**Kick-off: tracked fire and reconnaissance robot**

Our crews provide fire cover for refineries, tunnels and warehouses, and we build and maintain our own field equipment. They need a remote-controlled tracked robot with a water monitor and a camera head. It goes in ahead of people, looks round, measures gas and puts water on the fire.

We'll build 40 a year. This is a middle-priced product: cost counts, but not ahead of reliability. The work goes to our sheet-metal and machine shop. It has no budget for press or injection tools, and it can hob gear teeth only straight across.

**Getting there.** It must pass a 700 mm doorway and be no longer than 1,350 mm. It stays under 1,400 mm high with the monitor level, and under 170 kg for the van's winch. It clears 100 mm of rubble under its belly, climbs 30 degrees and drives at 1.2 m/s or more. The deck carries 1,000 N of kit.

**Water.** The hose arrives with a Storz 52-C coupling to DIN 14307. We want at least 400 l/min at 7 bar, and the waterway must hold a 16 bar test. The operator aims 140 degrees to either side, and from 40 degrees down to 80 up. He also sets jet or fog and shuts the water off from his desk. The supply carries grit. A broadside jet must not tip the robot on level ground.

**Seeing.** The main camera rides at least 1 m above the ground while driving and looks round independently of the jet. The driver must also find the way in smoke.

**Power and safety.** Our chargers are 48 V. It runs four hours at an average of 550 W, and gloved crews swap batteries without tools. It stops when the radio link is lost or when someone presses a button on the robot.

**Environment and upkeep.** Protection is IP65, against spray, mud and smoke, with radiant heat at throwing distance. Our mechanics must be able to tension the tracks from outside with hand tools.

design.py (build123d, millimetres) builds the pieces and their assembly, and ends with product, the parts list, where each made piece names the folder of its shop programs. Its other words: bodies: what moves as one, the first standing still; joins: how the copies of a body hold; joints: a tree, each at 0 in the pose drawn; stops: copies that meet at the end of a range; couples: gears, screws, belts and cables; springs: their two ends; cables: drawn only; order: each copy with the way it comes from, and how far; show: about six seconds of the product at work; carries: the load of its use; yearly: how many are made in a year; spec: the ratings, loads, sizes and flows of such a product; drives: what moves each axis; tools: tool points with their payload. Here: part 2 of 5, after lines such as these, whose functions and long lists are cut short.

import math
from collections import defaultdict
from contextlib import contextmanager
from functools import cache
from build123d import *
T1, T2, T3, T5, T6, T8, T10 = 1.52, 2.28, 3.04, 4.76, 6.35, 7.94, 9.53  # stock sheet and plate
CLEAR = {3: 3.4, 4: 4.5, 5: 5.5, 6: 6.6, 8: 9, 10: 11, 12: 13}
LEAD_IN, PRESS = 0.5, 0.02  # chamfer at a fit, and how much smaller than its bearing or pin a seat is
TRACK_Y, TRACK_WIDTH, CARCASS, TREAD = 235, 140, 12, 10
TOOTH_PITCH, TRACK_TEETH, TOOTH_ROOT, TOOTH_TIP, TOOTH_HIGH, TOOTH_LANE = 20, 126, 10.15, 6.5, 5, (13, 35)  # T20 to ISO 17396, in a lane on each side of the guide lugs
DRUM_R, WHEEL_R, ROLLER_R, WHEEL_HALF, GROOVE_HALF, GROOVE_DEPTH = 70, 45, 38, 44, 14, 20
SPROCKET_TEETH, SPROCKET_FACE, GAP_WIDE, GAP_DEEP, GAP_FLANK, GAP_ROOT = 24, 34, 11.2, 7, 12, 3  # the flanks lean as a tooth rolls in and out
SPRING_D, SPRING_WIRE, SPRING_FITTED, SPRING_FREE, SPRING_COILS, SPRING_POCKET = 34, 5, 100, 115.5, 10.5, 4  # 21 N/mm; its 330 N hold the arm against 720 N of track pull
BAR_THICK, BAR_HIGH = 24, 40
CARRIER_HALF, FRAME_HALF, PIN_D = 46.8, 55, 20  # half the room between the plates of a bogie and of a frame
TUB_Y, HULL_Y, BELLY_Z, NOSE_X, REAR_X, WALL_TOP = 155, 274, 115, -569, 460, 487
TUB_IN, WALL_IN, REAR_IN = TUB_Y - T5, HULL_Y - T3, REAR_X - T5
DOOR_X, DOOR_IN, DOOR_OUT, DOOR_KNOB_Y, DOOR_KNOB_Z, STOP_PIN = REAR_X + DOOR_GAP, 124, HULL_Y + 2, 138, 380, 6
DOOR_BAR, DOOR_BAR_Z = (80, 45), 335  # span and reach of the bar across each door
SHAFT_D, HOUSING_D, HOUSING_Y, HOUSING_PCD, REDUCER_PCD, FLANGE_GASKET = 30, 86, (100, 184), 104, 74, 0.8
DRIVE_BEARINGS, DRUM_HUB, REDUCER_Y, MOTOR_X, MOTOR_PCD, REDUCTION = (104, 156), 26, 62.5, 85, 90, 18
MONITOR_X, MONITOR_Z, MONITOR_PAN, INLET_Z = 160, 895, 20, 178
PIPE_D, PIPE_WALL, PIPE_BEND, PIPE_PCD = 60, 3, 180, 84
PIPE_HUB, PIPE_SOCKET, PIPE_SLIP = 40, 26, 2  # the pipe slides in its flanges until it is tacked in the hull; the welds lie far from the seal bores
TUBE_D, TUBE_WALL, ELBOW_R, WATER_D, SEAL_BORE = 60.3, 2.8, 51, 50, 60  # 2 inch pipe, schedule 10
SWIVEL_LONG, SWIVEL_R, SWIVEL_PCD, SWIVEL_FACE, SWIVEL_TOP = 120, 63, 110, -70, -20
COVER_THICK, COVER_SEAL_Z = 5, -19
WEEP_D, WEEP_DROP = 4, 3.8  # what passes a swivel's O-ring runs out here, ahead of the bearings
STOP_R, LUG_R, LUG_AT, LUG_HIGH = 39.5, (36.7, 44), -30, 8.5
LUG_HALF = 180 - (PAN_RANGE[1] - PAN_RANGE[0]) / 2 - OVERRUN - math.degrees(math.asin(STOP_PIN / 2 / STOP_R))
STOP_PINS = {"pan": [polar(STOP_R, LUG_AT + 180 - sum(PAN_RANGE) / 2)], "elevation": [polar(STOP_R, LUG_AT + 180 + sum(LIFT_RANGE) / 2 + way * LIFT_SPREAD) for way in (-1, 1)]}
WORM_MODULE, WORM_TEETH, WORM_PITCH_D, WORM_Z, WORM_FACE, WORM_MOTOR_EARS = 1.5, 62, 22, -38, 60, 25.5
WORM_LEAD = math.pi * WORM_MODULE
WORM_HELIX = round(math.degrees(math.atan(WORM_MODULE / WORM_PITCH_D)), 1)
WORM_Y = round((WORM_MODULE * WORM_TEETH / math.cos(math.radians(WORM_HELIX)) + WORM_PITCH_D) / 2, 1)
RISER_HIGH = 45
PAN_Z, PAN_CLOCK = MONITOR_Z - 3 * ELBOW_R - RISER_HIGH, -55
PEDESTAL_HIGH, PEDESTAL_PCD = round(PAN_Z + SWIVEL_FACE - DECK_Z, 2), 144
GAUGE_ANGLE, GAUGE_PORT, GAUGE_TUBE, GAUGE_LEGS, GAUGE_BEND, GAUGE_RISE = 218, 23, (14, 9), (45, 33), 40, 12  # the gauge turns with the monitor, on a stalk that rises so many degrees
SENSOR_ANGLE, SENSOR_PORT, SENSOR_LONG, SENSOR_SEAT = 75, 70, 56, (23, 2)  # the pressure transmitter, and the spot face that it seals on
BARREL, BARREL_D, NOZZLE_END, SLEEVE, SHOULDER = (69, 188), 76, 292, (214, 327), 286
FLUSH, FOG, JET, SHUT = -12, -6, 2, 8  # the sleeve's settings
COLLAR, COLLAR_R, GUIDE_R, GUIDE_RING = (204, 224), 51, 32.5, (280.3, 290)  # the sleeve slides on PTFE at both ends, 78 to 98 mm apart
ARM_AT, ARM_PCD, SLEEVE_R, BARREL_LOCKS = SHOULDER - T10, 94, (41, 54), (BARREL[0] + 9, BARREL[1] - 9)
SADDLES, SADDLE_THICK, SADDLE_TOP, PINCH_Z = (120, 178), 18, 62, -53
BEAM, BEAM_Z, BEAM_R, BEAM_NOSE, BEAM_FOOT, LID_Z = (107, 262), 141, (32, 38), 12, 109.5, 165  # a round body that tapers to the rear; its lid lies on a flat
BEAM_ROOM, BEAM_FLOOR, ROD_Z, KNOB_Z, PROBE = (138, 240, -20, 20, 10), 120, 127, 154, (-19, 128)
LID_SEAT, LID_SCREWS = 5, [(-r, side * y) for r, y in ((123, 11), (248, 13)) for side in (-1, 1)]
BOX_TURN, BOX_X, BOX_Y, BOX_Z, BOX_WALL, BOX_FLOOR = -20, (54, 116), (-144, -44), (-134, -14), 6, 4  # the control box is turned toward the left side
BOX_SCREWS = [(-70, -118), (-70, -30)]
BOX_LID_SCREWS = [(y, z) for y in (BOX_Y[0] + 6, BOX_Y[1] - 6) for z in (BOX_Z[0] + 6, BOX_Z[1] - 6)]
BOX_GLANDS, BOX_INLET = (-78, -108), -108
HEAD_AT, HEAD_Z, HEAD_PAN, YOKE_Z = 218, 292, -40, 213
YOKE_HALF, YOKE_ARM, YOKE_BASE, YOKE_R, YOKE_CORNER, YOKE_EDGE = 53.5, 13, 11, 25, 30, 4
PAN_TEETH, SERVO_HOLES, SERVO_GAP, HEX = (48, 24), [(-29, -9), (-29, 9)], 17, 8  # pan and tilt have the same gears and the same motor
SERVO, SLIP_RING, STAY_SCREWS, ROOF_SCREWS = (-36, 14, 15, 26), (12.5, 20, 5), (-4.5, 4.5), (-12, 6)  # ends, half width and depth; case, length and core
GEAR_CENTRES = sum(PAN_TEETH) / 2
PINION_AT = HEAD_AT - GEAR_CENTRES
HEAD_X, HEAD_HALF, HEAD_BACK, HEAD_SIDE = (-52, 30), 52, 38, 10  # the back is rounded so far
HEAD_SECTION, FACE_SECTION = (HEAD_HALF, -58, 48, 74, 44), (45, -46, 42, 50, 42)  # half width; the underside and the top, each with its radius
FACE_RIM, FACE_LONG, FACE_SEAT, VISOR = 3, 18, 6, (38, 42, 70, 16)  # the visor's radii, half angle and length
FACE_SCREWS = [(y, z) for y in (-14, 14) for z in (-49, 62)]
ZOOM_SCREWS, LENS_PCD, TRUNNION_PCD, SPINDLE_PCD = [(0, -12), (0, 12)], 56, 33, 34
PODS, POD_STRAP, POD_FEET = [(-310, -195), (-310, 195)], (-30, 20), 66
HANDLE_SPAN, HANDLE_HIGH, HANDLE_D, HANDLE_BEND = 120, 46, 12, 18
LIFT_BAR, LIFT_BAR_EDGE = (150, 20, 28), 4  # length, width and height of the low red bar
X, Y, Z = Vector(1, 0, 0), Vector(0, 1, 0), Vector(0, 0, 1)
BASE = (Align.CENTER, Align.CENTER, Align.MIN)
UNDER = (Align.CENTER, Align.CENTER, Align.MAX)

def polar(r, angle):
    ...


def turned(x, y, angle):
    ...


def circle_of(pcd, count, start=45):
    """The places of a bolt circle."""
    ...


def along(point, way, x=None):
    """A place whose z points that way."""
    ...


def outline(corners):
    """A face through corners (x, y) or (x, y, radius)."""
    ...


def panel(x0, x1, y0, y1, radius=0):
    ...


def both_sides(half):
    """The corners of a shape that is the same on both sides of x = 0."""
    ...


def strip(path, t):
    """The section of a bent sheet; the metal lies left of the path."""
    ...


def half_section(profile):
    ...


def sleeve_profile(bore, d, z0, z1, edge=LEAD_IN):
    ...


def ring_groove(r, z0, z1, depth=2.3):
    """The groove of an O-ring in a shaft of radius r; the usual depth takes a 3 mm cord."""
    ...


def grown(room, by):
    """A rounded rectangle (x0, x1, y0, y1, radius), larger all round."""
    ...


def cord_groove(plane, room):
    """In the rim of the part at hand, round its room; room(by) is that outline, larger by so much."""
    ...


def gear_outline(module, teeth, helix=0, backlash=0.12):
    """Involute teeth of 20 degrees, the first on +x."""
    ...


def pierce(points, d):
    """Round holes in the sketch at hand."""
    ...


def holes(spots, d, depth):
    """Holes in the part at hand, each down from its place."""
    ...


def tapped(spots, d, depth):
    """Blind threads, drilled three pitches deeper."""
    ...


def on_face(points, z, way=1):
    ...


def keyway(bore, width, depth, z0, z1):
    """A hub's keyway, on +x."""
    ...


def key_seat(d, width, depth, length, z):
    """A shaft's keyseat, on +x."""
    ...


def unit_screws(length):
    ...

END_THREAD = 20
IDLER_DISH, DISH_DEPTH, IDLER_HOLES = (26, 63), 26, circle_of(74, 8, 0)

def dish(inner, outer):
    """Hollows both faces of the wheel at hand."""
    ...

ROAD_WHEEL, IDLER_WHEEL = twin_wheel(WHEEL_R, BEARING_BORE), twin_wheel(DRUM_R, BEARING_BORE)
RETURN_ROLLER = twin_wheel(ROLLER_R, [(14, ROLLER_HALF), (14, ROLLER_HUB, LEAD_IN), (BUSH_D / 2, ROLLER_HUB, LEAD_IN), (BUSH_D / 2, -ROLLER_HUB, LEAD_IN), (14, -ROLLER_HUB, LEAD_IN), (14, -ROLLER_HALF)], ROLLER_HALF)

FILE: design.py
@cache
def make_idler():
    with BuildPart() as part:
        revolve(half_section(IDLER_WHEEL))
        dish(*IDLER_DISH)
        holes(on_face(IDLER_HOLES, WHEEL_HALF), 18, 2 * WHEEL_HALF)
    return part.part


@cache
def make_return_roller():
    with BuildPart() as part:
        revolve(half_section(RETURN_ROLLER))
    return part.part


def cross_bar(half, hole):
    """Between two plates: a spring seat toward +x, and a hole for the tension screw"""
    with BuildPart() as part:
        Box(BAR_THICK, BAR_HIGH, 2 * half)
        tapped([along((0, 0, end * half), Z * end) for end in (-1, 1)], 10, END_THREAD)
        holes([along((BAR_THICK / 2, 0, 0), X)], SPRING_D + 1, SPRING_POCKET)
        holes([along((BAR_THICK / 2, 0, 0), X)], hole, BAR_THICK)
    return part.part


@cache
def make_short_bar():
    return cross_bar(CARRIER_HALF, 12)


@cache
def make_long_bar():
    return cross_bar(FRAME_HALF, 12.2)


@cache
def make_arm_spring():
    with BuildPart() as part:
        Cylinder(SPRING_D / 2, SPRING_FITTED, align=BASE)
        Hole(SPRING_D / 2 - SPRING_WIRE)
    return part.part


# ---------------------------------------------------------------- track drive; z runs outward from the robot's middle
KEY_DEPTH, HUB_KEY_DEPTH, SPROCKET_KEY, REDUCER_KEY = 4, 3.3, (45, TRACK_Y), (28, 82)
SHAFT_END = TRACK_Y + DRUM_HUB - 1
DRIVE_SHAFT = [(0, 64), (12.48, 64, 1), (12.48, 101), (15, 101, LEAD_IN), (15, DRIVE_BEARINGS[0] + 16), (18, DRIVE_BEARINGS[0] + 16), (18, DRIVE_BEARINGS[1]), (15, DRIVE_BEARINGS[1]),
               (15, 175), (14.98, 176), (14.98, SHAFT_END, 1), (0, SHAFT_END)]
FLANGE_Y, DRIVE_SEAT = TUB_Y + FLANGE_GASKET, (62 - PRESS) / 2  # two 6206
BEARING_HOUSING = [(DRIVE_SEAT, HOUSING_Y[0], LEAD_IN), (HOUSING_D / 2, HOUSING_Y[0], 1), (HOUSING_D / 2, FLANGE_Y), (60, FLANGE_Y, LEAD_IN), (60, FLANGE_Y + 12, 1), (HOUSING_D / 2, FLANGE_Y + 12),
                   (HOUSING_D / 2, HOUSING_Y[1], LEAD_IN), (26, HOUSING_Y[1], LEAD_IN), (26, 176), (24, 176), (24, DRIVE_BEARINGS[1] + 16), (DRIVE_SEAT, DRIVE_BEARINGS[1] + 16)]
SLEEVE_Y = DRIVE_BEARINGS[1] + 16
SEAL_SLEEVE = [(16.2, SLEEVE_Y, 0.3), *sleeve_profile(SHAFT_D + 0.04, 40, SLEEVE_Y, TRACK_Y - DRUM_HUB)[1:], (SHAFT_D / 2 + 0.02, SLEEVE_Y + 2), (16.2, SLEEVE_Y + 2)]  # an O-ring shuts the way along the shaft
SPROCKET_R, GAP_RUN_OUT = DRUM_R + TOOTH_HIGH, SPROCKET_FACE + 0.5
SPROCKET_DRUM = [(SHAFT_D / 2, 0, LEAD_IN), (26, 0, LEAD_IN), (26, GROOVE_HALF), (SPROCKET_R + 0.5, GROOVE_HALF), (SPROCKET_R + 0.5, SPROCKET_FACE), (DRUM_R, SPROCKET_FACE), (DRUM_R, WHEEL_HALF, 2),
                 (62, WHEEL_HALF, 1), (62, DRUM_HUB), (SHAFT_D / 2, DRUM_HUB, LEAD_IN)]
END_WASHER = sleeve_profile(CLEAR[10], 44, 0, 5)
SPROCKET_HOLES, SPROCKET_HOLE_D = circle_of(86, 6, 30), 24


@cache
def make_drive_shaft():
    with BuildPart() as part:
        revolve(half_section(DRIVE_SHAFT))
        tapped([Pos(0, 0, SHAFT_END)], 10, 22)
        key_seat(SHAFT_D, 8, KEY_DEPTH, *SPROCKET_KEY)
        key_seat(25, 8, KEY_DEPTH, *REDUCER_KEY)
    return part.part


@cache
def make_bearing_housing():
    with BuildPart() as part:
        revolve(half_section(BEARING_HOUSING))
        holes(on_face(circle_of(HOUSING_PCD, 6, 30), FLANGE_Y + 12), 8, 12)
        holes(on_face(circle_of(REDUCER_PCD, 4), HOUSING_Y[1]), CLEAR[6], HOUSING_Y[1] - HOUSING_Y[0])
    return part.part


def ring_gasket(d, bore, screws, size):
    with BuildPart() as part:
        with BuildSketch():
            Circle(d / 2)
            pierce([(0, 0)], bore)
            pierce(screws, CLEAR[size])
        extrude(amount=1)
    return part.part


@cache
def make_flange_gasket():
    return ring_gasket(120, HOUSING_D + 0.5, circle_of(HOUSING_PCD, 6, 30), 8)


@cache
def make_seal_sleeve():
    with BuildPart() as part:
        revolve(half_section(SEAL_SLEEVE))
    return part.part


@cache
def make_sprocket_drum():
    """One half of a sprocket: a T20 pulley, with a plain land beside its teeth that carries the track's smooth lane."""
    top, root = math.sqrt(SPROCKET_R**2 - GAP_WIDE**2 / 4), GAP_WIDE / 2 - GAP_DEEP * math.tan(math.radians(GAP_FLANK))
    gap = (top, -GAP_WIDE / 2, 1.2), (top - GAP_DEEP, -root, GAP_ROOT), (top - GAP_DEEP, root, GAP_ROOT), (top, GAP_WIDE / 2, 1.2)
    with BuildPart() as part:
        revolve(half_section(SPROCKET_DRUM))
        with BuildSketch():
            Circle(SPROCKET_R + 1)
            add(outline([(*turned(x, y, 360 * k / SPROCKET_TEETH), radius) for k in range(SPROCKET_TEETH) for x, y, radius in gap]), mode=Mode.SUBTRACT)
        extrude(amount=GAP_RUN_OUT, mode=Mode.SUBTRACT)
        holes(on_face(SPROCKET_HOLES, DRUM_HUB), SPROCKET_HOLE_D, DRUM_HUB)
        keyway(SHAFT_D, 8, HUB_KEY_DEPTH, 0, DRUM_HUB)
    return part.part


@cache
def make_end_washer():
    with BuildPart() as part:
        revolve(half_section(END_WASHER))
    return part.part


# ---------------------------------------------------------------- waterway
SPIGOT_R = SEAL_BORE / 2 - 0.1
PIPE_FLANGE = [(SEAL_BORE / 2, 0, 1), (52, 0, LEAD_IN), (52, -12, LEAD_IN), (35, -12), (35, -PIPE_HUB, LEAD_IN), (PIPE_D / 2 + 0.2, -PIPE_HUB), (PIPE_D / 2 + 0.2, -PIPE_SOCKET), (27, -PIPE_SOCKET), (27, -15), (SEAL_BORE / 2, -15)]
G2, G2_PITCH, NECK_LONG = 59.6, 2.309, 72
INLET_NECK = [(WATER_D / 2, -19, LEAD_IN), (SPIGOT_R, -19, 1), *ring_groove(SPIGOT_R, -15, -11), (SPIGOT_R, 0), (52, 0, LEAD_IN), (52, 10, 1), (33, 10), (33, NECK_LONG, LEAD_IN), (28, NECK_LONG), (28, NECK_LONG + 5),
              (G2 / 2, NECK_LONG + 5), (G2 / 2, NECK_LONG + 22, 1.5), (WATER_D / 2, NECK_LONG + 22, LEAD_IN)]  # ISO 228 G2 for the Storz coupling


def swivel_seat(z):
    """What the fixed side of a swivel has at its face z: a register for the bearing, room for the circlip, and the bore that seals."""
    return [(42.46, z), (42.46, z + 2, 0.3), (39.5, z + 2), (39.5, z - 6), (SEAL_BORE / 2, z - 6, 1), (SEAL_BORE / 2, z - 22)]


COLUMN_R = 41
PEDESTAL = [(WATER_D / 2, -28, LEAD_IN), (SPIGOT_R, -28, 1), *ring_groove(SPIGOT_R, -25, -21), (SPIGOT_R, 0), (80, 0, LEAD_IN), (80, 12, 1), (COLUMN_R, 12), (COLUMN_R, PEDESTAL_HIGH - 16), (COLUMN_R + 4, PEDESTAL_HIGH - 12), (SWIVEL_R, PEDESTAL_HIGH - 12),
            (SWIVEL_R, PEDESTAL_HIGH, LEAD_IN), *swivel_seat(PEDESTAL_HIGH), (SEAL_BORE / 2, 16), (WATER_D / 2, 8)]
SWIVEL_FLANGE = [(TUBE_D / 2 - TUBE_WALL, -SWIVEL_LONG), (TUBE_D / 2, -SWIVEL_LONG), (TUBE_D / 2, 4 - SWIVEL_LONG), (32, 6 - SWIVEL_LONG), (32, SWIVEL_FACE - 29), (35, SWIVEL_FACE - 26), (35, SWIVEL_FACE - 10), (SWIVEL_R, SWIVEL_FACE - 10, LEAD_IN),
                 (SWIVEL_R, SWIVEL_FACE, LEAD_IN), *swivel_seat(SWIVEL_FACE), (TUBE_D / 2 - TUBE_WALL, SWIVEL_FACE - 24)]
WHEEL_FACE, WHEEL_WIDE, SWIVEL_BEARINGS = WORM_Z + 6, 12, (-58, -68)
SPIGOT = [(WATER_D / 2, -90, LEAD_IN), (SPIGOT_R, -90, 1), *ring_groove(SPIGOT_R, -85, -81), (SPIGOT_R, -74), (32.5, -74, LEAD_IN), (32.5, -70.65), (31, -70.65), (31, -68), (32.5, -68), (32.5, WHEEL_FACE),
          (36, WHEEL_FACE), *ring_groove(36, COVER_SEAL_Z - 1, COVER_SEAL_Z + 1, 1), (36, -11), (TUBE_D / 2, -8), (TUBE_D / 2, 0), (TUBE_D / 2 - TUBE_WALL, 0), (WATER_D / 2, -12)]
WORM_WHEEL_R = WORM_Y - WORM_PITCH_D / 2 + WORM_MODULE
WHEEL_BORE = 32.55
WORM_WHEEL = [(WHEEL_BORE, -48, 0.3), (35, -48), (35, WHEEL_FACE - WHEEL_WIDE), (WORM_WHEEL_R, WHEEL_FACE - WHEEL_WIDE), (WORM_WHEEL_R, WHEEL_FACE), (WHEEL_BORE, WHEEL_FACE, LEAD_IN)]
WORM_R, WORM_HALF, WORM_BEARINGS, WORM_END = WORM_PITCH_D / 2 + WORM_MODULE, 14, (-32, 44), 66
WORM = [(0, WORM_BEARINGS[0]), (5, WORM_BEARINGS[0], LEAD_IN), (5, WORM_BEARINGS[0] + 8), (7, WORM_BEARINGS[0] + 8), (7, -WORM_HALF), (WORM_R, -WORM_HALF, 2), (WORM_R, WORM_HALF, 2), (7, WORM_HALF),
        (7, WORM_BEARINGS[1]), (5, WORM_BEARINGS[1]), (5, WORM_END, LEAD_IN), (0, WORM_END)]
WORM_SEAT = 26 - PRESS / 2  # small bearings take half the press
WORM_GAP = 1.1  # the width of the worm's groove at its root
SWIVEL_SCREWS = circle_of(SWIVEL_PCD, 4)
SWIVEL_COVER = [(LUG_R[0], -3), (LUG_R[0], -3 - LUG_HIGH), (LUG_R[1], -3 - LUG_HIGH), (LUG_R[1], -3), (49.45, -3, LEAD_IN), (49.45, 0), (SWIVEL_R, 0), (SWIVEL_R, COVER_THICK, 1),
                (36.2, COVER_THICK, 1), (36.2, -2.5)]  # piloted in the wheel's chamber; an O-ring on the spigot runs in it
PIPE_FACES = REAR_IN - FLANGE_GASKET, WALL_TOP - FLANGE_GASKET
PIPE_START, PIPE_TOP = (face - PIPE_SOCKET - PIPE_SLIP for face in PIPE_FACES)


def feed_line():
    """From the rear plate forward and up to the deck frame."""
    x, z, r = MONITOR_X, INLET_Z, PIPE_BEND
    return Wire([Edge.make_line((PIPE_START, 0, z), (x + r, 0, z)), Edge.make_tangent_arc((x + r, 0, z), -X, (x, 0, z + r)), Edge.make_line((x, 0, z + r), (x, 0, PIPE_TOP))])


@cache
def make_feed_pipe():
    with BuildPart() as part:
        with BuildSketch(Plane(feed_line() @ 0, z_dir=-X)):
            Circle(PIPE_D / 2)
            pierce([(0, 0)], PIPE_D - 2 * PIPE_WALL)
        sweep(path=feed_line())
    return part.part


@cache
def make_pipe_flange():
    with BuildPart() as part:
        revolve(half_section(PIPE_FLANGE))
        holes(on_face(circle_of(PIPE_PCD, 4), 0), 6, 12)
    return part.part


@cache
def make_pipe_gasket():
    return ring_gasket(104, SEAL_BORE + 1, circle_of(PIPE_PCD, 4), 6)


@cache
def make_inlet_neck():
    with BuildPart() as part:
        revolve(half_section(INLET_NECK))
        holes(on_face(circle_of(PIPE_PCD, 4), 10), CLEAR[6], 10)
    return part.part


SENSOR_WAY, WEEP_WAY = (Vector(*polar(1, angle)) for angle in (SENSOR_ANGLE, PAN_CLOCK + 180))
SENSOR = along(SENSOR_WAY * (COLUMN_R - SENSOR_SEAT[1]) + Z * SENSOR_PORT, SENSOR_WAY)
RISER_R, GAUGE_START, GAUGE_THREAD, GAUGE_SEAT = 37, 28, 14, (23, 2)  # the seat is a spot face for the lock nut
RISER = [(TUBE_D / 2 - TUBE_WALL, 0), (TUBE_D / 2, 0), (TUBE_D / 2, 7), (RISER_R, 11), (RISER_R, 35), (TUBE_D / 2, 39), (TUBE_D / 2, RISER_HIGH), (TUBE_D / 2 - TUBE_WALL, RISER_HIGH)]
GAUGE_KNEE = Pos(GAUGE_START + GAUGE_LEGS[0], 0, GAUGE_BEND) * Rot(0, -GAUGE_RISE, 0) * Pos(0, 0, -GAUGE_BEND)
GAUGE_END = GAUGE_KNEE * along((GAUGE_LEGS[1], 0, 0), X)


@cache
def make_pedestal():
    with BuildPart() as part:
        revolve(half_section(PEDESTAL))
        holes(on_face(circle_of(PEDESTAL_PCD, 4), 12), CLEAR[8], 12)
        holes(on_face(circle_of(SWIVEL_PCD, 4, 45 + PAN_CLOCK), PEDESTAL_HIGH), 6, 12)
        holes([SENSOR * Pos(0, 0, SENSOR_SEAT[1])], *SENSOR_SEAT)
        holes([SENSOR], 12, 15)  # M12 x 1.5
        holes([along(WEEP_WAY * SWIVEL_R + Z * (PEDESTAL_HIGH - WEEP_DROP), WEEP_WAY)], WEEP_D, SWIVEL_R - 38)
    return part.part


@cache
def make_riser():
    """Between the pan swivel and the first elbow; its collar takes the gauge's stalk."""
    with BuildPart() as part:
        revolve(half_section(RISER))
        holes([along((RISER_R, 0, GAUGE_PORT), X)], *GAUGE_SEAT)
        holes([along((RISER_R, 0, GAUGE_PORT), X)], GAUGE_TUBE[0], 15)  # M14 x 1
    return part.part


@cache
def make_gauge_pipe():
    knee = (GAUGE_START + GAUGE_LEGS[0], 0, 0)
    path = Wire([Edge.make_line((GAUGE_START, 0, 0), knee), Edge.make_tangent_arc(knee, X, GAUGE_KNEE.position), Edge.make_line(GAUGE_KNEE.position, GAUGE_END.position)])
    with BuildPart() as part:
        with BuildSketch(Plane.YZ.offset(GAUGE_START)):
            Circle(GAUGE_TUBE[0] / 2)
            pierce([(0, 0)], GAUGE_TUBE[1])
        sweep(path=path)
        holes([GAUGE_END], 10, 13)  # M10 x 1
    return part.part


@cache
def make_swivel_housing():
    """A worm box round the spigot's bearings; the worm lies along x."""
    with BuildPart() as part:
        with BuildSketch(Plane.XY.offset(SWIVEL_FACE)) as plan:
            Circle(SWIVEL_R)
            add(outline([(-50, 10), (WORM_FACE, 10), (WORM_FACE, WORM_Y + 32, 3), (8, WORM_Y + 32, 8), (-6, WORM_Y + 19, 12), (-50, WORM_Y + 19, 14)]))
            fillet([v for v in plan.vertices() if abs(v.X) > 49 and 15 < v.Y < 45], 12)
        extrude(amount=SWIVEL_TOP - SWIVEL_FACE)
        holes([Pos(0, 0, SWIVEL_TOP)], 99, 25)  # the wheel's chamber
        holes([Pos(0, 0, SWIVEL_TOP)], 79, SWIVEL_TOP - SWIVEL_FACE)
        holes([along((0, 0, SWIVEL_FACE), -Z)], 85 - PRESS, 22)  # two 6813
        holes(on_face(SWIVEL_SCREWS, SWIVEL_TOP), CLEAR[6], SWIVEL_TOP - SWIVEL_FACE)
        mouth = along((WORM_FACE, WORM_Y, WORM_Z), X)
        holes([mouth], WORM_SEAT, WORM_FACE - WORM_BEARINGS[0])  # two 6000, between its floor and the gearmotor's pilot
        holes([mouth], 20, WORM_FACE - WORM_BEARINGS[0] + 2)
        tapped([mouth * Pos(y, 0, 0) for y in (-WORM_MOTOR_EARS, WORM_MOTOR_EARS)], 4, 9)
    return part.part


@cache
def make_swivel_cover():
    with BuildPart() as part:
        revolve(half_section(SWIVEL_COVER))
        gap = [(0, 0), *(polar(2 * SWIVEL_R, LUG_AT + angle) for angle in (LUG_HALF, 135, 225, -LUG_HALF))]
        extrude(Pos(0, 0, -3) * outline(gap), LUG_HIGH, dir=-Z, mode=Mode.SUBTRACT)  # what is left of the ring is the stop lug
        holes(on_face(SWIVEL_SCREWS, COVER_THICK), CLEAR[6], COVER_THICK)
    return part.part


SPIGOT_KEY = (14, -40)


@cache
def make_spigot():
    with BuildPart() as part:
        revolve(half_section(SPIGOT))
        key_seat(65, 6, 3.5, *SPIGOT_KEY)
    return part.part


@cache
def make_worm_wheel():
    """Hobbed straight across; run in with its worm until the flanks bear."""  # no throat
    twist = math.degrees(WHEEL_WIDE / 2 * math.tan(math.radians(WORM_HELIX)) / (WORM_Y - WORM_PITCH_D / 2))
    teeth = gear_outline(WORM_MODULE, WORM_TEETH, WORM_HELIX, 0.2)
    with BuildPart() as part:
        loft([Pos(0, 0, WORM_Z + end * WHEEL_WIDE / 2) * Rot(0, 0, end * twist) * teeth for end in (-1, 1)], ruled=True)
        revolve(half_section([(0, -48), *WORM_WHEEL[1:3], (0, WORM_WHEEL[2][1])]))
        revolve(half_section([(0, -48), (WHEEL_BORE + 0.3, -48), (WHEEL_BORE, -47.7), (WHEEL_BORE, WHEEL_FACE - LEAD_IN), (WHEEL_BORE + LEAD_IN, WHEEL_FACE), (0, WHEEL_FACE)]), mode=Mode.SUBTRACT)
        keyway(65, 6, 2.8, -48, WHEEL_FACE)
        holes(on_face(STOP_PINS["pan"] + STOP_PINS["elevation"], WHEEL_FACE), STOP_PIN - PRESS, WHEEL_WIDE)
    return part.part


@cache
def make_worm():
    """Single start, right hand; a flat at its end takes the gearmotor."""
    root, over = WORM_R - 2.25 * WORM_MODULE, WORM_R + 0.3
    flare, start = WORM_GAP / 2 + (over - root) * math.tan(math.radians(20)), -4 * WORM_LEAD
    groove = half_section([(root, start - WORM_GAP / 2), (over, start - flare), (over, start + flare), (root, start + WORM_GAP / 2)])
    turn = Solid.sweep(groove, Wire([Edge.make_helix(WORM_LEAD, WORM_LEAD, WORM_PITCH_D / 2, center=(0, 0, start))]), is_frenet=True)
    with BuildPart() as part:
        revolve(half_section(WORM))
        for k in range(8):
            add(turn.moved(Pos(0, 0, k * WORM_LEAD)), mode=Mode.SUBTRACT)
        extrude(Pos(0, 0, WORM_END) * panel(4, 6, -5, 5), 12, dir=-Z, mode=Mode.SUBTRACT)
    return part.part


@cache
def make_swivel_flange():
    with BuildPart() as part:
        revolve(half_section(SWIVEL_FLANGE))
        holes(on_face(SWIVEL_SCREWS, SWIVEL_FACE), 6, 10)
        holes([along((-SWIVEL_R, 0, SWIVEL_FACE - WEEP_DROP), -X)], WEEP_D, SWIVEL_R - 38)  # at the bottom
    return part.part


@cache
def make_loop_tube():
    with BuildPart() as part:
        Cylinder(TUBE_D / 2, SWIVEL_LONG, align=BASE)
        Hole(TUBE_D / 2 - TUBE_WALL)
    return part.part


# Barrel and nozzle; z is the distance ahead of the elevation axis
def barrel_plug(z, way):
    """From a shoulder at z: relief, thread M64 x 2, and a nose with its O-ring groove."""
    at = lambda d: z + way * d
    return [(30.5, z), (30.5, at(4)), (32, at(4)), (32, at(16.5)), (30.5, at(18)), (SPIGOT_R, at(18)), *ring_groove(SPIGOT_R, at(26), at(30)), (SPIGOT_R, at(34), 1), (WATER_D / 2, at(34), LEAD_IN)]


def barrel_socket(z, way):
    return [(32, z, LEAD_IN), (32, z + way * 18), (32.3, z + way * 18), (32.3, z + way * 22), (31, z + way * 22), (SEAL_BORE / 2, z + way * 25)]  # 18 degrees lead the O-ring in


NIPPLE = [(TUBE_D / 2 - TUBE_WALL, ELBOW_R), (TUBE_D / 2, ELBOW_R), (TUBE_D / 2, ELBOW_R + 8), (37, ELBOW_R + 11), (37, BARREL[0], LEAD_IN), *barrel_plug(BARREL[0], 1), (WATER_D / 2, ELBOW_R + 12)]
BARREL_TUBE = [(BARREL_D / 2, BARREL[0], 1), (BARREL_D / 2, BARREL[1], 1), *barrel_socket(BARREL[1], -1), *barrel_socket(BARREL[0], 1)[::-1]]
BARREL_SCREWS = [along((0, -BARREL_D / 2, z), -Y) for z in BARREL_LOCKS]
WEB = NOZZLE_END - 18
LAND_R, LAND_END, SLEEVE_SEAL = SEAL_BORE / 2 - 0.2, SLEEVE[0] + SHUT + 1, 275
NOZZLE_BODY = [(0, WEB), (0, NOZZLE_END), (LAND_R, NOZZLE_END, LEAD_IN), *ring_groove(LAND_R, *GUIDE_RING[::-1], 1.3), *ring_groove(LAND_R, SLEEVE_SEAL + 2, SLEEVE_SEAL - 2, 2.2), (LAND_R, LAND_END + 3), (GUIDE_R, LAND_END),
               (GUIDE_R, BARREL[1] + 3), (37, BARREL[1] + 3, LEAD_IN), (37, BARREL[1], LEAD_IN), *barrel_plug(BARREL[1], -1), (WATER_D / 2, WEB)]
# The sleeve's bore is straight from its O-ring to its lip, so the water doesn't push it along. From fog to jet the lip stands over the baffle's land: a ring of 240 mm2,
# 460 l/min and 290 N of recoil at 7 bar. Beyond jet a slim cone closes the ring evenly over 6 mm, in 3 s, and the lip shuts on the seat: 2 bar of surge in 80 m of hose.
# Drawn right back, the lip leaves the baffle and flushes out stones of 5.5 mm
LIP, LIP_R, METER_R, MOUTH_R = 310, SEAL_BORE / 2, 28.7, 37
SEAT_Z, RELIEF_END = LIP + SHUT, LAND_END - FLUSH + 4
NOZZLE_SLEEVE = [(GUIDE_R + 0.5, SLEEVE[0], LEAD_IN), (SLEEVE_R[0], SLEEVE[0], LEAD_IN), (SLEEVE_R[0], SHOULDER), (SLEEVE_R[1], SHOULDER, LEAD_IN), (SLEEVE_R[1], SLEEVE[1], 3),
                 (MOUTH_R, SLEEVE[1], 2), (MOUTH_R, LIP + 1), (LIP_R, LIP + 1, 1), (LIP_R, RELIEF_END + 3), (LIP_R + 1, RELIEF_END), (GUIDE_R + 0.5, RELIEF_END)]
GUIDE_COLLAR = [(GUIDE_R + 0.15, COLLAR[0], LEAD_IN), (COLLAR_R, COLLAR[0], 2), (COLLAR_R, COLLAR[1], 1), (SLEEVE_R[0] + 0.05, COLLAR[1], LEAD_IN), (SLEEVE_R[0] + 0.05, SLEEVE[0]), (GUIDE_R + 0.15, SLEEVE[0], LEAD_IN)]
BAFFLE = [(0, WEB + 1), (6, WEB + 1, 1), (6, NOZZLE_END - 3), (4.7, NOZZLE_END - 3), (4.7, NOZZLE_END), (9.5, NOZZLE_END), (9.5, NOZZLE_END + 3), (METER_R, LIP + FOG), (METER_R, LIP + JET),
          (LIP_R - 0.2, SEAT_Z - 0.2), (LIP_R + 3.5, SEAT_Z + 3.5), (LIP_R + 3.5, SEAT_Z + 6, LEAD_IN), (0, SEAT_Z + 6)]
POST_D, POST_PIN, POST_STUD, POST_LOCK = 30, 16, 6, SADDLE_TOP - 9  # a stud M12 x 1 goes into the beam, a grooved pin into the saddle
SADDLE_POST = [(0, SADDLE_TOP - POST_PIN), (5.97, SADDLE_TOP - POST_PIN, LEAD_IN), *ring_groove(5.97, POST_LOCK - 2.65, POST_LOCK + 2.65, 0.97), (5.97, SADDLE_TOP), (POST_D / 2, SADDLE_TOP, 1), (POST_D / 2, BEAM_FOOT, 1),
               (5.3, BEAM_FOOT), (5.3, BEAM_FOOT + 1.5), (6, BEAM_FOOT + 1.5), (6, BEAM_FOOT + POST_STUD, LEAD_IN), (0, BEAM_FOOT + POST_STUD)]


@cache
def make_nipple():
    with BuildPart() as part:
        revolve(half_section(NIPPLE))
    return part.part


@cache
def make_barrel():
    with BuildPart() as part:
        revolve(half_section(BARREL_TUBE))
        holes(BARREL_SCREWS, 5, 8)  # set screws lock both threads
    return part.part


@cache
def make_nozzle_body():
    with BuildPart() as part:
        revolve(half_section(NOZZLE_BODY))
        holes(on_face(circle_of(34, 6, 0), NOZZLE_END), 14, NOZZLE_END - WEB)
        holes([Pos(0, 0, NOZZLE_END)], 12, NOZZLE_END - WEB)
    return part.part


def collar_screws(r):
    return [along((x, y, (SLEEVE[0] + COLLAR[1]) / 2), (x, y, 0)) for x, y in circle_of(2 * r, 4)]


@cache
def make_guide_collar():
    with BuildPart() as part:
        revolve(half_section(GUIDE_COLLAR))
        holes(collar_screws(COLLAR_R), CLEAR[4], 12)
    return part.part


@cache
def make_nozzle_sleeve():
    with BuildPart() as part:
        revolve(half_section(NOZZLE_SLEEVE))
        tapped(on_face(circle_of(ARM_PCD, 4), SHOULDER, -1), 5, 12)
        holes(collar_screws(SLEEVE_R[0]), 4, 10)
    return part.part


@cache
def make_baffle():
    with BuildPart() as part:
        revolve(half_section(BAFFLE))
        holes(on_face(circle_of(40, 2, 0), BAFFLE[-1][1]), 5, 5)  # for a pin spanner
    return part.part


@cache
def make_sleeve_arm():
    """Screwed to the sleeve's shoulder, so that the actuator's rod only pushes and pulls."""
    with BuildPart() as part:
        with BuildSketch():
            Circle(SLEEVE_R[1])
            add(outline(both_sides([(38, 30), (9.5, 102, 30), (9.5, ROD_Z + 10, 9)])))
            pierce([(0, 0)], 2 * SLEEVE_R[0] + 0.4)
            pierce(circle_of(ARM_PCD, 4), CLEAR[5])
            pierce([(0, ROD_Z)], CLEAR[6])
        extrude(amount=T10)
    return part.part


@cache
def make_saddle():
    """A pinch clamp on the barrel; y is up."""
    with BuildPart() as part:
        with BuildSketch():
            add(outline(both_sides([(18, PINCH_Z - 9, 2), (18, -44, 4), (47, -28, 36), (47, 28, 36), (18, 45, 4), (18, SADDLE_TOP, 2)])))
            pierce([(0, 0)], BARREL_D)
            add(panel(-3.5, 3.5, PINCH_Z - 10, 0), mode=Mode.SUBTRACT)
        extrude(amount=SADDLE_THICK / 2, both=True)
        holes([along((0, SADDLE_TOP, 0), Y)], 12, POST_PIN + 2)
        holes([along((18, POST_LOCK, 0), X)], 5, 18)
        holes([along((18, PINCH_Z, 0), X)], 6, 36)
        holes([along((18, PINCH_Z, 0), X)], CLEAR[6], 18)
    return part.part


@cache
def make_saddle_post():
    with BuildPart() as part:
        revolve(half_section(SADDLE_POST))
    return part.part


# The head beam, about its own axis: z runs along the barrel as before, and y is up
BEAM_BODY = [(0, BEAM[0]), (BEAM_R[0], BEAM[0], 1.5), (BEAM_R[1], HEAD_AT - 8, 200), (BEAM_R[1], BEAM[1], BEAM_NOSE), (0, BEAM[1])]
BEAM_FLAT, ACTUATOR_D, ACTUATOR_LONG, ACTUATOR_SCREWS = LID_Z - FLANGE_GASKET - BEAM_Z, 22, 130, [(-22, 0), (22, 0)]
BEAM_PORTS, PORT_FACE, PROBE_SINK = [(-226, 147), (-204, 147)], 33.5, 2
ACTUATOR_WAY = BEAM_ROOM[1] - BEAM[0] - 2
SPOT_FACES = [along((-PORT_FACE, z - BEAM_Z, -x), -X) for x, z in BEAM_PORTS]
POST_SEATS = [along((0, BEAM_FOOT - BEAM_Z, r), -Y) for r in SADDLES]
PROBE_SEAT = Pos(-PROBE[0], PROBE[1] - BEAM_Z, BEAM[1] - PROBE_SINK)


@cache
def make_head_beam():
    top = Plane((0, BEAM_FLAT, 0), x_dir=Z, z_dir=Y)
    with BuildPart() as part:
        revolve(Plane.XZ * outline(BEAM_BODY))
        split(bisect_by=top, keep=Keep.BOTTOM)
        extrude(top * panel(*BEAM_ROOM), BEAM_FLAT + BEAM_Z - BEAM_FLOOR, dir=-Y, mode=Mode.SUBTRACT)
        tapped([along((-y, BEAM_FLAT, -x), Y) for x, y in LID_SCREWS], 4, 9)
        for seats, d in (POST_SEATS, POST_D + 1), (SPOT_FACES, 20), ([PROBE_SEAT], 14):  # spot faces
            holes([seat * Rot(180, 0, 0) for seat in seats], d, 10)
        holes(POST_SEATS, 12, 12)  # M12 x 1
        holes(SPOT_FACES, 12, PORT_FACE - 10)  # M12 x 1.5
        tapped([PROBE_SEAT], 8, 26)
        holes([along((0, ROD_Z - BEAM_Z, BEAM[0]), -Z)], ACTUATOR_D + 0.5, ACTUATOR_WAY)
        with Locations((0, ROD_Z - BEAM_Z, BEAM[0] + ACTUATOR_WAY)):  # the drill's point
            Cone((ACTUATOR_D + 0.5) / 2, 0, 0.3 * (ACTUATOR_D + 0.5), align=BASE, mode=Mode.SUBTRACT)
        holes([Pos(0, ROD_Z - BEAM_Z, BEAM[1])], 19, BEAM[1] - BEAM[0] - ACTUATOR_WAY)  # the rod's seal
        tapped(on_face(ACTUATOR_SCREWS, BEAM[0], -1), 4, 11)
    return part.part

# Its lid and the control box, in the monitor's frame: the origin is on the elevation axis, -x runs along the barrel
GEAR_ROOF = LID_Z + SERVO_GAP
NECK_R, NECK_BEARINGS, NECK_TOP = 20, (GEAR_ROOF + 3, GEAR_ROOF + 10), GEAR_ROOF + 23
SERVO_POSTS = [(-PINION_AT - x, y) for x, y in SERVO_HOLES]
# Height over the lid's foot; place and radius of its nose and of its tail
LID_ROWS = [(0, 228, 30, 131, 23.5), (3, 228, 30, 131, 23.5), (11, 225, 29.8, 136, 21), (18, 221, 29, 149, 16), (22, 218, 25, 171, 9)]
LID_NOTCH = (14, 9)


def teardrop(nose, nose_r, tail, tail_r):
    lean = math.degrees(math.asin((nose_r - tail_r) / (nose - tail)))
    a, b = (lambda angle, x=x, r=r: Vector(*polar(r, angle)) - X * x for x, r in ((nose, nose_r), (tail, tail_r)))
    return Face(Wire([Edge.make_three_point_arc(a(90 - lean), a(180), a(lean - 90)), Edge.make_line(a(lean - 90), b(lean - 90)),
                      Edge.make_three_point_arc(b(lean - 90), b(0), b(90 - lean)), Edge.make_line(b(90 - lean), a(90 - lean))]))


def gear_room():
    """Under the lid, round the pan gear and its pinion."""
    return teardrop(HEAD_AT, PAN_TEETH[0] / 2 + 2, PINION_AT, PAN_TEETH[1] / 2 + 2.5)


@cache
def make_beam_lid():
    """A hump that rounds the beam off and carries the head's neck."""
    with BuildPart() as part:
        loft([Pos(0, 0, LID_Z + z) * teardrop(*row) for z, *row in LID_ROWS], ruled=True)
        with Locations((-HEAD_AT, 0, NECK_TOP)):
            Cylinder(NECK_R, NECK_TOP - GEAR_ROOF, align=UNDER)
        extrude(Pos(0, 0, LID_Z) * gear_room(), SERVO_GAP, dir=Z, mode=Mode.SUBTRACT)
        holes([Pos(-HEAD_AT, 0, NECK_TOP)], 32 - PRESS, NECK_TOP - NECK_BEARINGS[0])  # two 6804 and the seal
        holes([Pos(-HEAD_AT, 0, NECK_TOP)], 28, NECK_TOP - LID_Z)
        holes(on_face(LID_SCREWS, NECK_TOP), CLEAR[4], NECK_TOP - LID_Z)
        holes(on_face(LID_SCREWS[:2], NECK_TOP), 8, NECK_TOP - LID_Z - LID_SEAT)
        with BuildSketch(Plane.XY.offset(LID_Z + LID_SEAT)):  # the front screws' seats lie open to the nose
            for x, y in LID_SCREWS[2:]:
                SlotCenterPoint((x - LID_NOTCH[0] / 2, y), (x, y), LID_NOTCH[1])
        extrude(amount=NECK_TOP - LID_Z, mode=Mode.SUBTRACT)
        tapped(on_face(SERVO_POSTS, LID_Z, -1), 3, 10)
    return part.part


@cache
def make_beam_gasket():
    with BuildPart() as part:
        with BuildSketch():
            add(teardrop(*LID_ROWS[0][1:]))
            add(panel(-BEAM_ROOM[1], -BEAM_ROOM[0], *BEAM_ROOM[2:]), mode=Mode.SUBTRACT)
            pierce(LID_SCREWS, CLEAR[4])
        extrude(amount=1)
    return part.part


KNOB_HUB, KNOB_WINGS, KNOB_EDGE = 12, 20, 5
KNOB_SCREW = along((11, 0, KNOB_HUB / 2), X)


@cache
def make_override_knob():
    """Three wings; a set screw bears on the shaft's flat."""
    with BuildPart() as part:
        extrude(Pos(0, 0, KNOB_HUB) * outline([(*polar(r, 90 + 120 * k + angle), radius) for k in range(3) for r, angle, radius in ((33, -16, 6), (33, 16, 6), (17, 60, 14))]), KNOB_WINGS, dir=Z)
        fillet(part.edges().group_by(Axis.Z)[-1], KNOB_EDGE)
        Cylinder(11, KNOB_HUB, align=BASE)
        holes([along((0, 0, 0), -Z)], 8.1, 22)
        holes([KNOB_SCREW], 4, 11)
    return part.part


COVER_Y = ELBOW_R - SWIVEL_TOP - COVER_THICK
BRACKET_SCREWS = [(x, z) for x, z in SWIVEL_SCREWS if x > 0]


@cache
def make_box_bracket():
    """Reaches from the elevation swivel round behind the elbow to the back of the control box."""
    back = Rot(0, 0, BOX_TURN) * Location(Plane.YZ.offset(BOX_X[0]))
    knee = (COVER_Y - polar(BOX_X[0], BOX_TURN)[1]) / math.cos(math.radians(BOX_TURN))
    with BuildPart() as part:
        extrude(Pos(0, 0, -130) * strip([turned(BOX_X[0], -90, BOX_TURN), turned(BOX_X[0], knee, BOX_TURN), (26, COVER_Y)], T5), 180, dir=Z)
        side = outline([(-84, -128, 6), (-30, -128, 12), (56, -50, 10), (100, -50), (100, 50), (44, 50, 10), (-5, -48, 10), (-48, -48, 6), (-54, -20, 5), (-84, -20, 6)])  # a driver passes over its waist
        extrude(back * side, 60, dir=turned(1, 0, BOX_TURN), both=True, mode=Mode.INTERSECT)
        holes([along((0, COVER_Y, 0), Y)], 78, T5)
        holes([along((x, COVER_Y, z), Y) for x, z in BRACKET_SCREWS], CLEAR[6], T5)
        holes([back * Pos(*spot) for spot in BOX_SCREWS], 8.7, T5)  # clinch nuts M6
        holes([back * Pos(*DRIVER_SCREWS[1])], 10, T5)
    return part.part


DRIVER = (72, 72, 26)
BOX_MIDDLE = sum(BOX_Y) / 2, sum(BOX_Z) / 2
DRIVER_SCREWS = [(BOX_MIDDLE[0] + y, BOX_MIDDLE[1]) for y, _ in unit_screws(DRIVER[0])]
BOX_GLAND_X = BOX_X[1] - 16
BOX_ROOM = (BOX_Y[0] + BOX_WALL, BOX_Y[1] - BOX_WALL, BOX_Z[0] + BOX_WALL, BOX_Z[1] - BOX_WALL, 14)
BOX_PORTS = [*(along((BOX_GLAND_X, y, BOX_Z[1]), Z) for y in BOX_GLANDS), along((BOX_GLAND_X, BOX_INLET, BOX_Z[0]), -Z)]


def box_room(by):
    return grown(BOX_ROOM, by)


@cache
def make_control_box():
    with BuildPart() as part:
        extrude(Plane.YZ.offset(BOX_X[0]) * panel(*BOX_Y, *BOX_Z, 6), BOX_X[1] - BOX_X[0], dir=X)
        extrude(Plane.YZ.offset(BOX_X[1]) * panel(*BOX_ROOM), BOX_X[1] - BOX_X[0] - BOX_FLOOR, dir=-X, mode=Mode.SUBTRACT)
        cord_groove(Plane.YZ.offset(BOX_X[1]), box_room)
        tapped([along((BOX_X[1], y, z), X) for y, z in BOX_LID_SCREWS], 4, 9)
        holes([along((BOX_X[0], y, z), -X) for y, z in DRIVER_SCREWS], CLEAR[4], BOX_FLOOR)
        holes([along((BOX_X[0], y, z), -X) for y, z in BOX_SCREWS], CLEAR[6], BOX_FLOOR)
        holes(BOX_PORTS, 16, BOX_WALL)  # M16 x 1.5
    return part.part


@cache
def make_control_box_lid():
    with BuildPart() as part:
        with BuildSketch():
            add(panel(*BOX_Y, *BOX_Z, 6))
            pierce(BOX_LID_SCREWS, CLEAR[4])
        extrude(amount=T3)
    return part.part


# ---------------------------------------------------------------- camera head
GEAR_Z, SERVO_Z = (GEAR_ROOF - 8.5, GEAR_ROOF - 0.5), LID_Z
GEAR_END = GEAR_Z[0] - 9
SPINDLE_END, GEAR_KEY = GEAR_END - 3, (12, GEAR_END + 8)
RING_SEAT = SLIP_RING[0] / 2 + 0.03  # the slip ring is set in retaining compound
SPINDLE = [(RING_SEAT, SPINDLE_END, LEAD_IN), (10, SPINDLE_END, LEAD_IN), *ring_groove(10, GEAR_END - 1.3, GEAR_END, 0.5), (10, NECK_BEARINGS[1] + 7), (12, NECK_BEARINGS[1] + 7, 0.3), (12, NECK_TOP + 2), (23, NECK_TOP + 2, LEAD_IN),
           (23, YOKE_Z, LEAD_IN), (6.5, YOKE_Z), (6.5, YOKE_Z - 10), (5.5, YOKE_Z - 10), (5.5, SPINDLE_END + SLIP_RING[1]), (RING_SEAT, SPINDLE_END + SLIP_RING[1])]
PAN_GEAR = [(10.02, GEAR_END, 0.3), (16, GEAR_END, LEAD_IN), (16, GEAR_Z[0]), (PAN_TEETH[0] / 2 + 1, GEAR_Z[0]), (PAN_TEETH[0] / 2 + 1, GEAR_Z[1]), (11.8, GEAR_Z[1]), (11.8, NECK_BEARINGS[0]), (10.02, NECK_BEARINGS[0], 0.3)]
PAN_PINION = [(HEX / 2, SERVO_Z + 0.5), (10, SERVO_Z + 0.5, LEAD_IN), (10, GEAR_Z[0]), (PAN_TEETH[1] / 2 + 1, GEAR_Z[0]), (PAN_TEETH[1] / 2 + 1, GEAR_Z[1]), (HEX / 2, GEAR_Z[1])]
PINION_SCREW = along((0, 10, (SERVO_Z + 0.5 + GEAR_Z[0]) / 2), Y)  # on a flat of the hexagon
STAY_X, STAY_Z, STAY_SCREW_Z = -PINION_AT - SERVO[1], SPINDLE_END - 4.5, SERVO_Z - SERVO[3] + 5
CHEEK, TRUNNION_D, TRUNNION_R, TILT_BEARING = YOKE_HALF + YOKE_ARM, 24, 21, HEAD_HALF - HEAD_SIDE + 1
YOKE_LOW, CABLE_WAY, CABLE_CUTTER = YOKE_Z - HEAD_Z, (8, 7), 16  # the leads lie in a groove inside the yoke: its width and depth, and the radius at its ends
YOKE_TOP = YOKE_R + 2 * YOKE_EDGE  # before its arms are rounded
YOKE_OUTSIDE, YOKE_INSIDE = both_sides([(CHEEK, YOKE_LOW, YOKE_CORNER + YOKE_BASE), (CHEEK, YOKE_TOP)]), both_sides([(YOKE_HALF, YOKE_LOW + YOKE_BASE, YOKE_CORNER), (YOKE_HALF, YOKE_TOP)])
TRUNNION = [(8.5, TILT_BEARING, 0.3), (8.5, TILT_BEARING + 5), (10, TILT_BEARING + 5, 0.3), (10, YOKE_HALF - 1), (TRUNNION_D / 2 - 0.02, YOKE_HALF - 1, LEAD_IN), (TRUNNION_D / 2 - 0.02, CHEEK), (TRUNNION_R, CHEEK, LEAD_IN), (TRUNNION_R, CHEEK + 5, 1.5), (0, CHEEK + 5)]
TILT_TEETH, TILT_KEY = (26, 34), (12, 35)
DRIVE_TRUNNION = [(0, TILT_TEETH[0]), (5.98, TILT_TEETH[0], LEAD_IN), (5.98, TILT_BEARING), *TRUNNION]
CABLE_TRUNNION = [(6, TILT_BEARING, 0.5), *TRUNNION, (0, CHEEK - 3), (6, CHEEK - 3)]
TRUNNION_PORT = along((0, -12, YOKE_HALF + CABLE_WAY[1] / 2 + 0.5), -Y)
TILT_GEAR = [(6, TILT_TEETH[0], 0.3), (PAN_TEETH[0] / 2 + 1, TILT_TEETH[0]), (PAN_TEETH[0] / 2 + 1, TILT_TEETH[1]), (13, TILT_TEETH[1]), (13, TILT_BEARING - 1.5, LEAD_IN), (6, TILT_BEARING - 1.5, 0.3)]
TILT_SCREW = along((13, 0, TILT_TEETH[1] + 4), X)  # on the key
TILT_SERVO = TILT_TEETH[1] + 0.5 - SERVO_GAP
HEAD_ROOF, HEAD_FLOOR, CAMERA_X, ROOF_SINK = GEAR_CENTRES + SERVO[2], -27, -43, 4
HEAD_ROOM, CAMERA_ROOM = (HEAD_HALF - HEAD_SIDE, -38, 30, HEAD_ROOF, 12), (-28, 28, -26, HEAD_ROOF, 10)
ROOF_SEATS = [Pos(x, TILT_SERVO - SERVO[3] / 2, HEAD_SECTION[3]) for x in ROOF_SCREWS]
TILT_SEAT = 26 - PRESS / 2
LENS_RING = [(22.2, 0), (33, 0, LEAD_IN), (33, 7, 1), (20.5, 7), (18, 4.2), (22.2, 4.2)]


@cache
def make_head_spindle():
    with BuildPart() as part:
        revolve(half_section(SPINDLE))
        holes(on_face(circle_of(SPINDLE_PCD, 4), YOKE_Z), 4, YOKE_Z - NECK_TOP - 2)
        key_seat(20, 4, 2.2, *GEAR_KEY)
    return part.part


@cache
def make_pan_gear():
    with BuildPart() as part:
        revolve(half_section(PAN_GEAR))
        extrude(Pos(0, 0, GEAR_END) * gear_outline(1, PAN_TEETH[0]), NECK_BEARINGS[0] - GEAR_END, dir=Z, mode=Mode.INTERSECT)
        keyway(20, 4, 2, GEAR_END, NECK_BEARINGS[0])
    return part.part


@cache
def make_pan_pinion():
    with BuildPart() as part:
        revolve(half_section(PAN_PINION))
        with BuildSketch(Plane.XY.offset(SERVO_Z)):
            add(gear_outline(1, PAN_TEETH[1]))
            RegularPolygon(HEX / 2, 6, major_radius=False, mode=Mode.SUBTRACT)
        extrude(amount=SERVO_GAP, mode=Mode.INTERSECT)
        holes([PINION_SCREW], 4, 8)
    return part.part


@cache
def make_slip_ring_stay():
    """On the pan motor's side; through a grommet it keeps the slip ring's core from turning."""
    with BuildPart() as part:
        extrude(Plane.XZ * strip([(STAY_X, STAY_SCREW_Z - 5), (STAY_X, STAY_Z + T2), (-HEAD_AT - 9, STAY_Z + T2)], T2), 9, dir=Y, both=True)
        holes([along((STAY_X, y, STAY_SCREW_Z), X) for y in STAY_SCREWS], CLEAR[3], T2)
        holes([Pos(-HEAD_AT, 0, STAY_Z + T2)], 8, T2)
    return part.part


def cable_way():
    """What a disc cutter sweeps, from the spindle to the left trunnion; seen along x."""
    wall, floor, r = -YOKE_HALF - CABLE_WAY[1], YOKE_LOW + YOKE_BASE - CABLE_WAY[1], CABLE_CUTTER + 0.5
    return outline([(r - 4, floor, r), (r - 4, r - 8, r), (wall, r - 8, r), (wall, floor, YOKE_CORNER + CABLE_WAY[1])])


@cache
def make_yoke():
    """About the tilt axis; it lies close round the head."""
    top = YOKE_TOP
    with BuildPart() as part:
        extrude(Plane.YZ * outline(YOKE_OUTSIDE), YOKE_R, dir=X, both=True)
        fillet([edge for face in part.faces().filter_by(Plane.YZ) if abs(face.center().X) > 1 for edge in face.edges() if edge.center().Z < top - 1], YOKE_EDGE)
        extrude(Plane.YZ * outline(YOKE_INSIDE), YOKE_R, dir=X, both=True, mode=Mode.SUBTRACT)
        with BuildSketch(Plane.XZ):
            add(panel(-top, top, 0, top))
            pierce([(0, 0)], 2 * YOKE_R)
        extrude(amount=CHEEK, both=True, mode=Mode.SUBTRACT)
        extrude(Plane.YZ * cable_way(), CABLE_WAY[0] / 2, dir=X, both=True, mode=Mode.SUBTRACT)
        holes([along((0, CHEEK, 0), Y)], TRUNNION_D, 2 * CHEEK)
        holes([along((x, CHEEK, z), Y) for x, z in circle_of(TRUNNION_PCD, 4)], 4, 2 * CHEEK)
        holes(on_face([(0, 0)], YOKE_LOW, -1), 12, YOKE_BASE)
        holes(on_face(circle_of(SPINDLE_PCD, 4), YOKE_LOW, -1), CLEAR[4], YOKE_BASE)
        holes(on_face(circle_of(SPINDLE_PCD, 4), YOKE_LOW + YOKE_BASE), 8, 5)
    return part.part


@cache
def make_drive_trunnion():
    with BuildPart() as part:
        revolve(half_section(DRIVE_TRUNNION))
        key_seat(12, 4, 2.5, *TILT_KEY)
        holes(on_face(circle_of(TRUNNION_PCD, 4), CHEEK + 5), CLEAR[4], 5)
    return part.part


@cache
def make_cable_trunnion():
    with BuildPart() as part:
        revolve(half_section(CABLE_TRUNNION))
        holes([TRUNNION_PORT], 8, 12)
        holes(on_face(circle_of(TRUNNION_PCD, 4), CHEEK + 5), CLEAR[4], 5)
    return part.part


@cache
def make_tilt_gear():
    """It stands still on the yoke's trunnion, and the pinion in the head rolls round it."""
    with BuildPart() as part:
        revolve(half_section(TILT_GEAR))
        extrude(gear_outline(1, PAN_TEETH[0]), TILT_BEARING, dir=Z, mode=Mode.INTERSECT)
        keyway(12, 4, 1.8, TILT_TEETH[0], TILT_BEARING)
        holes([TILT_SCREW], 4, 8)
    return part.part


def head_section(half, low, low_r, high, high_r, by=0):
    """Seen along the line of sight; larger all round by so much."""
    return outline(both_sides([(half + by, low - by, low_r + by), (half + by, high + by, high_r + by)]))


def head_room(by):
    return head_section(*HEAD_ROOM, by)


@cache
def make_head_body():
    back, front = HEAD_X
    rim = Plane.YZ.offset(front)
    with BuildPart() as part:
        extrude(rim * head_section(*HEAD_SECTION), front - back, dir=-X)
        fillet(part.edges().group_by(Axis.X)[0], HEAD_BACK)
        extrude(rim * head_section(*HEAD_ROOM), front - HEAD_FLOOR, dir=-X, mode=Mode.SUBTRACT)
        extrude(rim * panel(*CAMERA_ROOM), front - CAMERA_X, dir=-X, mode=Mode.SUBTRACT)
        cord_groove(rim, head_room)
        holes([along((0, HEAD_HALF, 0), Y)], 24, 2 * HEAD_HALF)
        holes([along((0, side * HEAD_HALF, 0), Y * side) for side in (-1, 1)], TILT_SEAT, HEAD_HALF - TILT_BEARING)  # a 6803 against each shoulder, and a lip seal outside it
        holes(ROOF_SEATS, CLEAR[3], HEAD_SECTION[3] - HEAD_ROOF)
        holes(ROOF_SEATS, 8, ROOF_SINK)
        tapped([along((front, y, z), X) for y, z in FACE_SCREWS], 4, 9)
        holes([along((back, y, z), -X) for y, z in ZOOM_SCREWS], CLEAR[4], CAMERA_X - back)
    return part.part


@cache
def make_head_face():
    """Draws in from the body to a round front, with a visor over the window."""
    inner, outer, half, long = VISOR
    with BuildPart() as part:
        loft([Pos(0, 0, z) * head_section(*row) for z, row in ((0, HEAD_SECTION), (FACE_RIM, HEAD_SECTION), (FACE_LONG, FACE_SECTION))], ruled=True)
        with BuildSketch(Plane.XY.offset(FACE_LONG)):
            SlotArc(Edge.make_circle((inner + outer) / 2, start_angle=90 - half, end_angle=90 + half), outer - inner)
        extrude(amount=long)
        holes([Pos(0, 0, FACE_LONG)], 36, FACE_LONG)
        holes(on_face(FACE_SCREWS, FACE_LONG), CLEAR[4], FACE_LONG)
        holes(on_face(FACE_SCREWS, FACE_LONG), 8, FACE_LONG - FACE_SEAT)
        tapped(on_face(circle_of(LENS_PCD, 4), FACE_LONG), 3, 7)
    return part.part


@cache
def make_lens_ring():
    with BuildPart() as part:
        revolve(half_section(LENS_RING))
        holes(on_face(circle_of(LENS_PCD, 4), 7), CLEAR[3], 7)
    return part.part


# ---------------------------------------------------------------- on the deck
# x; half width at the foot, height of the shoulder, half width and height of the roof
POD_WAIST = (50, 56, 28, 90)
POD_ROWS = [(-152, 28, 24, 13, 42), (-128, 46, 52, 24, 90), (-85, 54, 60, 30, 100), (-52, 53, 59, 30, 96), (POD_STRAP[0] - 10.5, *POD_WAIST), (POD_STRAP[0] + 10.5, *POD_WAIST),
            (-12, 53, 58, 29, 94), (16, 46, 46, 24, 76), (50, 52, 52, 28, 86), (100, 46, 38, 24, 64), (155, 31, 16, 14, 32)]
POD_WALL, POD_DRAFT, POD_CORNER, POD_MOUTH = 4, 3, 9, (18, 18)


def gable(half, shoulder, roof, high, foot=0):
    """The right half of a pod's section: a side with draft, a slope and a flat roof."""
    side = lambda z: (half - z * math.tan(math.radians(POD_DRAFT)), z)
    return [side(foot), side(shoulder), (roof, high)]


def pod_skin(wall):
    """Its sections, so far under the outside; both ends lean in."""
    for k, (x, half, shoulder, roof, high) in enumerate(POD_ROWS):
        end = (k == 0) - (k == len(POD_ROWS) - 1)
        foot, *corners = gable(half - wall, shoulder - wall / 2, roof - wall / 2, high - wall, -wall)
        place = Pos(x + wall * (end + (k == 1) / 2), 0, 0) * Rot(0, end * POD_DRAFT, 0)
        yield place * (Plane.YZ * outline(both_sides([foot, *((*corner, POD_CORNER - wall) for corner in corners)])))


def pod_core():
    """The room under the hood, and the mouth at its nose where the air comes in"""
    wide, high = POD_MOUTH
    with BuildPart() as part:
        loft(list(pod_skin(POD_WALL)), ruled=True)
        extrude(Plane.YZ.offset(POD_ROWS[0][0] + 2 * POD_WALL) * outline(both_sides([(wide, -POD_WALL), (wide - 3, high, 5)])), 30, dir=-X)
    return part.part


@cache
def make_pod():
    """A cast hood over a gas detector, with a waist for the strap."""
    with BuildPart() as part:
        loft(list(pod_skin(0)), ruled=True)
        add(pod_core(), mode=Mode.SUBTRACT)
    return part.part


@cache
def make_pod_strap():
    with BuildPart() as part:
        extrude(Plane.YZ * strip(both_sides([(POD_FEET + 8, 0), *gable(*POD_WAIST)])[::-1], T2), POD_STRAP[1] / 2, dir=X, both=True)
        holes(on_face([(0, -POD_FEET), (0, POD_FEET)], T2), CLEAR[5], T2)
    return part.part


def hoop(span, high):
    x = span / 2
    with BuildPart() as part:
        with BuildLine(Plane.XZ):
            FilletPolyline((-x, 0), (-x, high), (x, high), (x, 0), radius=HANDLE_BEND)
        with BuildSketch():
            with Locations((-x, 0)):
                Circle(HANDLE_D / 2)
        sweep()
        tapped(on_face([(-x, 0), (x, 0)], 0, -1), 6, 14)
    return part.part


@cache
def make_grab_handle():
    return hoop(HANDLE_SPAN, HANDLE_HIGH)


@cache
def make_door_bar():
    return hoop(*DOOR_BAR)


@cache
def make_lifting_handle():
    """A low bar; a sling or a hook passes under it."""
    long, wide, high = LIFT_BAR
    with BuildPart() as part:
        extrude(Plane.XZ * outline(both_sides([(long / 2, 0), (long / 2 - 8, high, 12)])), wide / 2, dir=Y, both=True)
        fillet([edge for face in part.faces().filter_by(Plane.XZ) for edge in face.edges() if edge.center().Z > 1], LIFT_BAR_EDGE)
        extrude(Plane.XZ * outline(both_sides([(HANDLE_SPAN / 2 - 10, -1), (HANDLE_SPAN / 2 - 10, high - 12, 8)])), wide, dir=Y, both=True, mode=Mode.SUBTRACT)
        tapped(on_face([(-HANDLE_SPAN / 2, 0), (HANDLE_SPAN / 2, 0)], 0, -1), 6, 14)
    return part.part
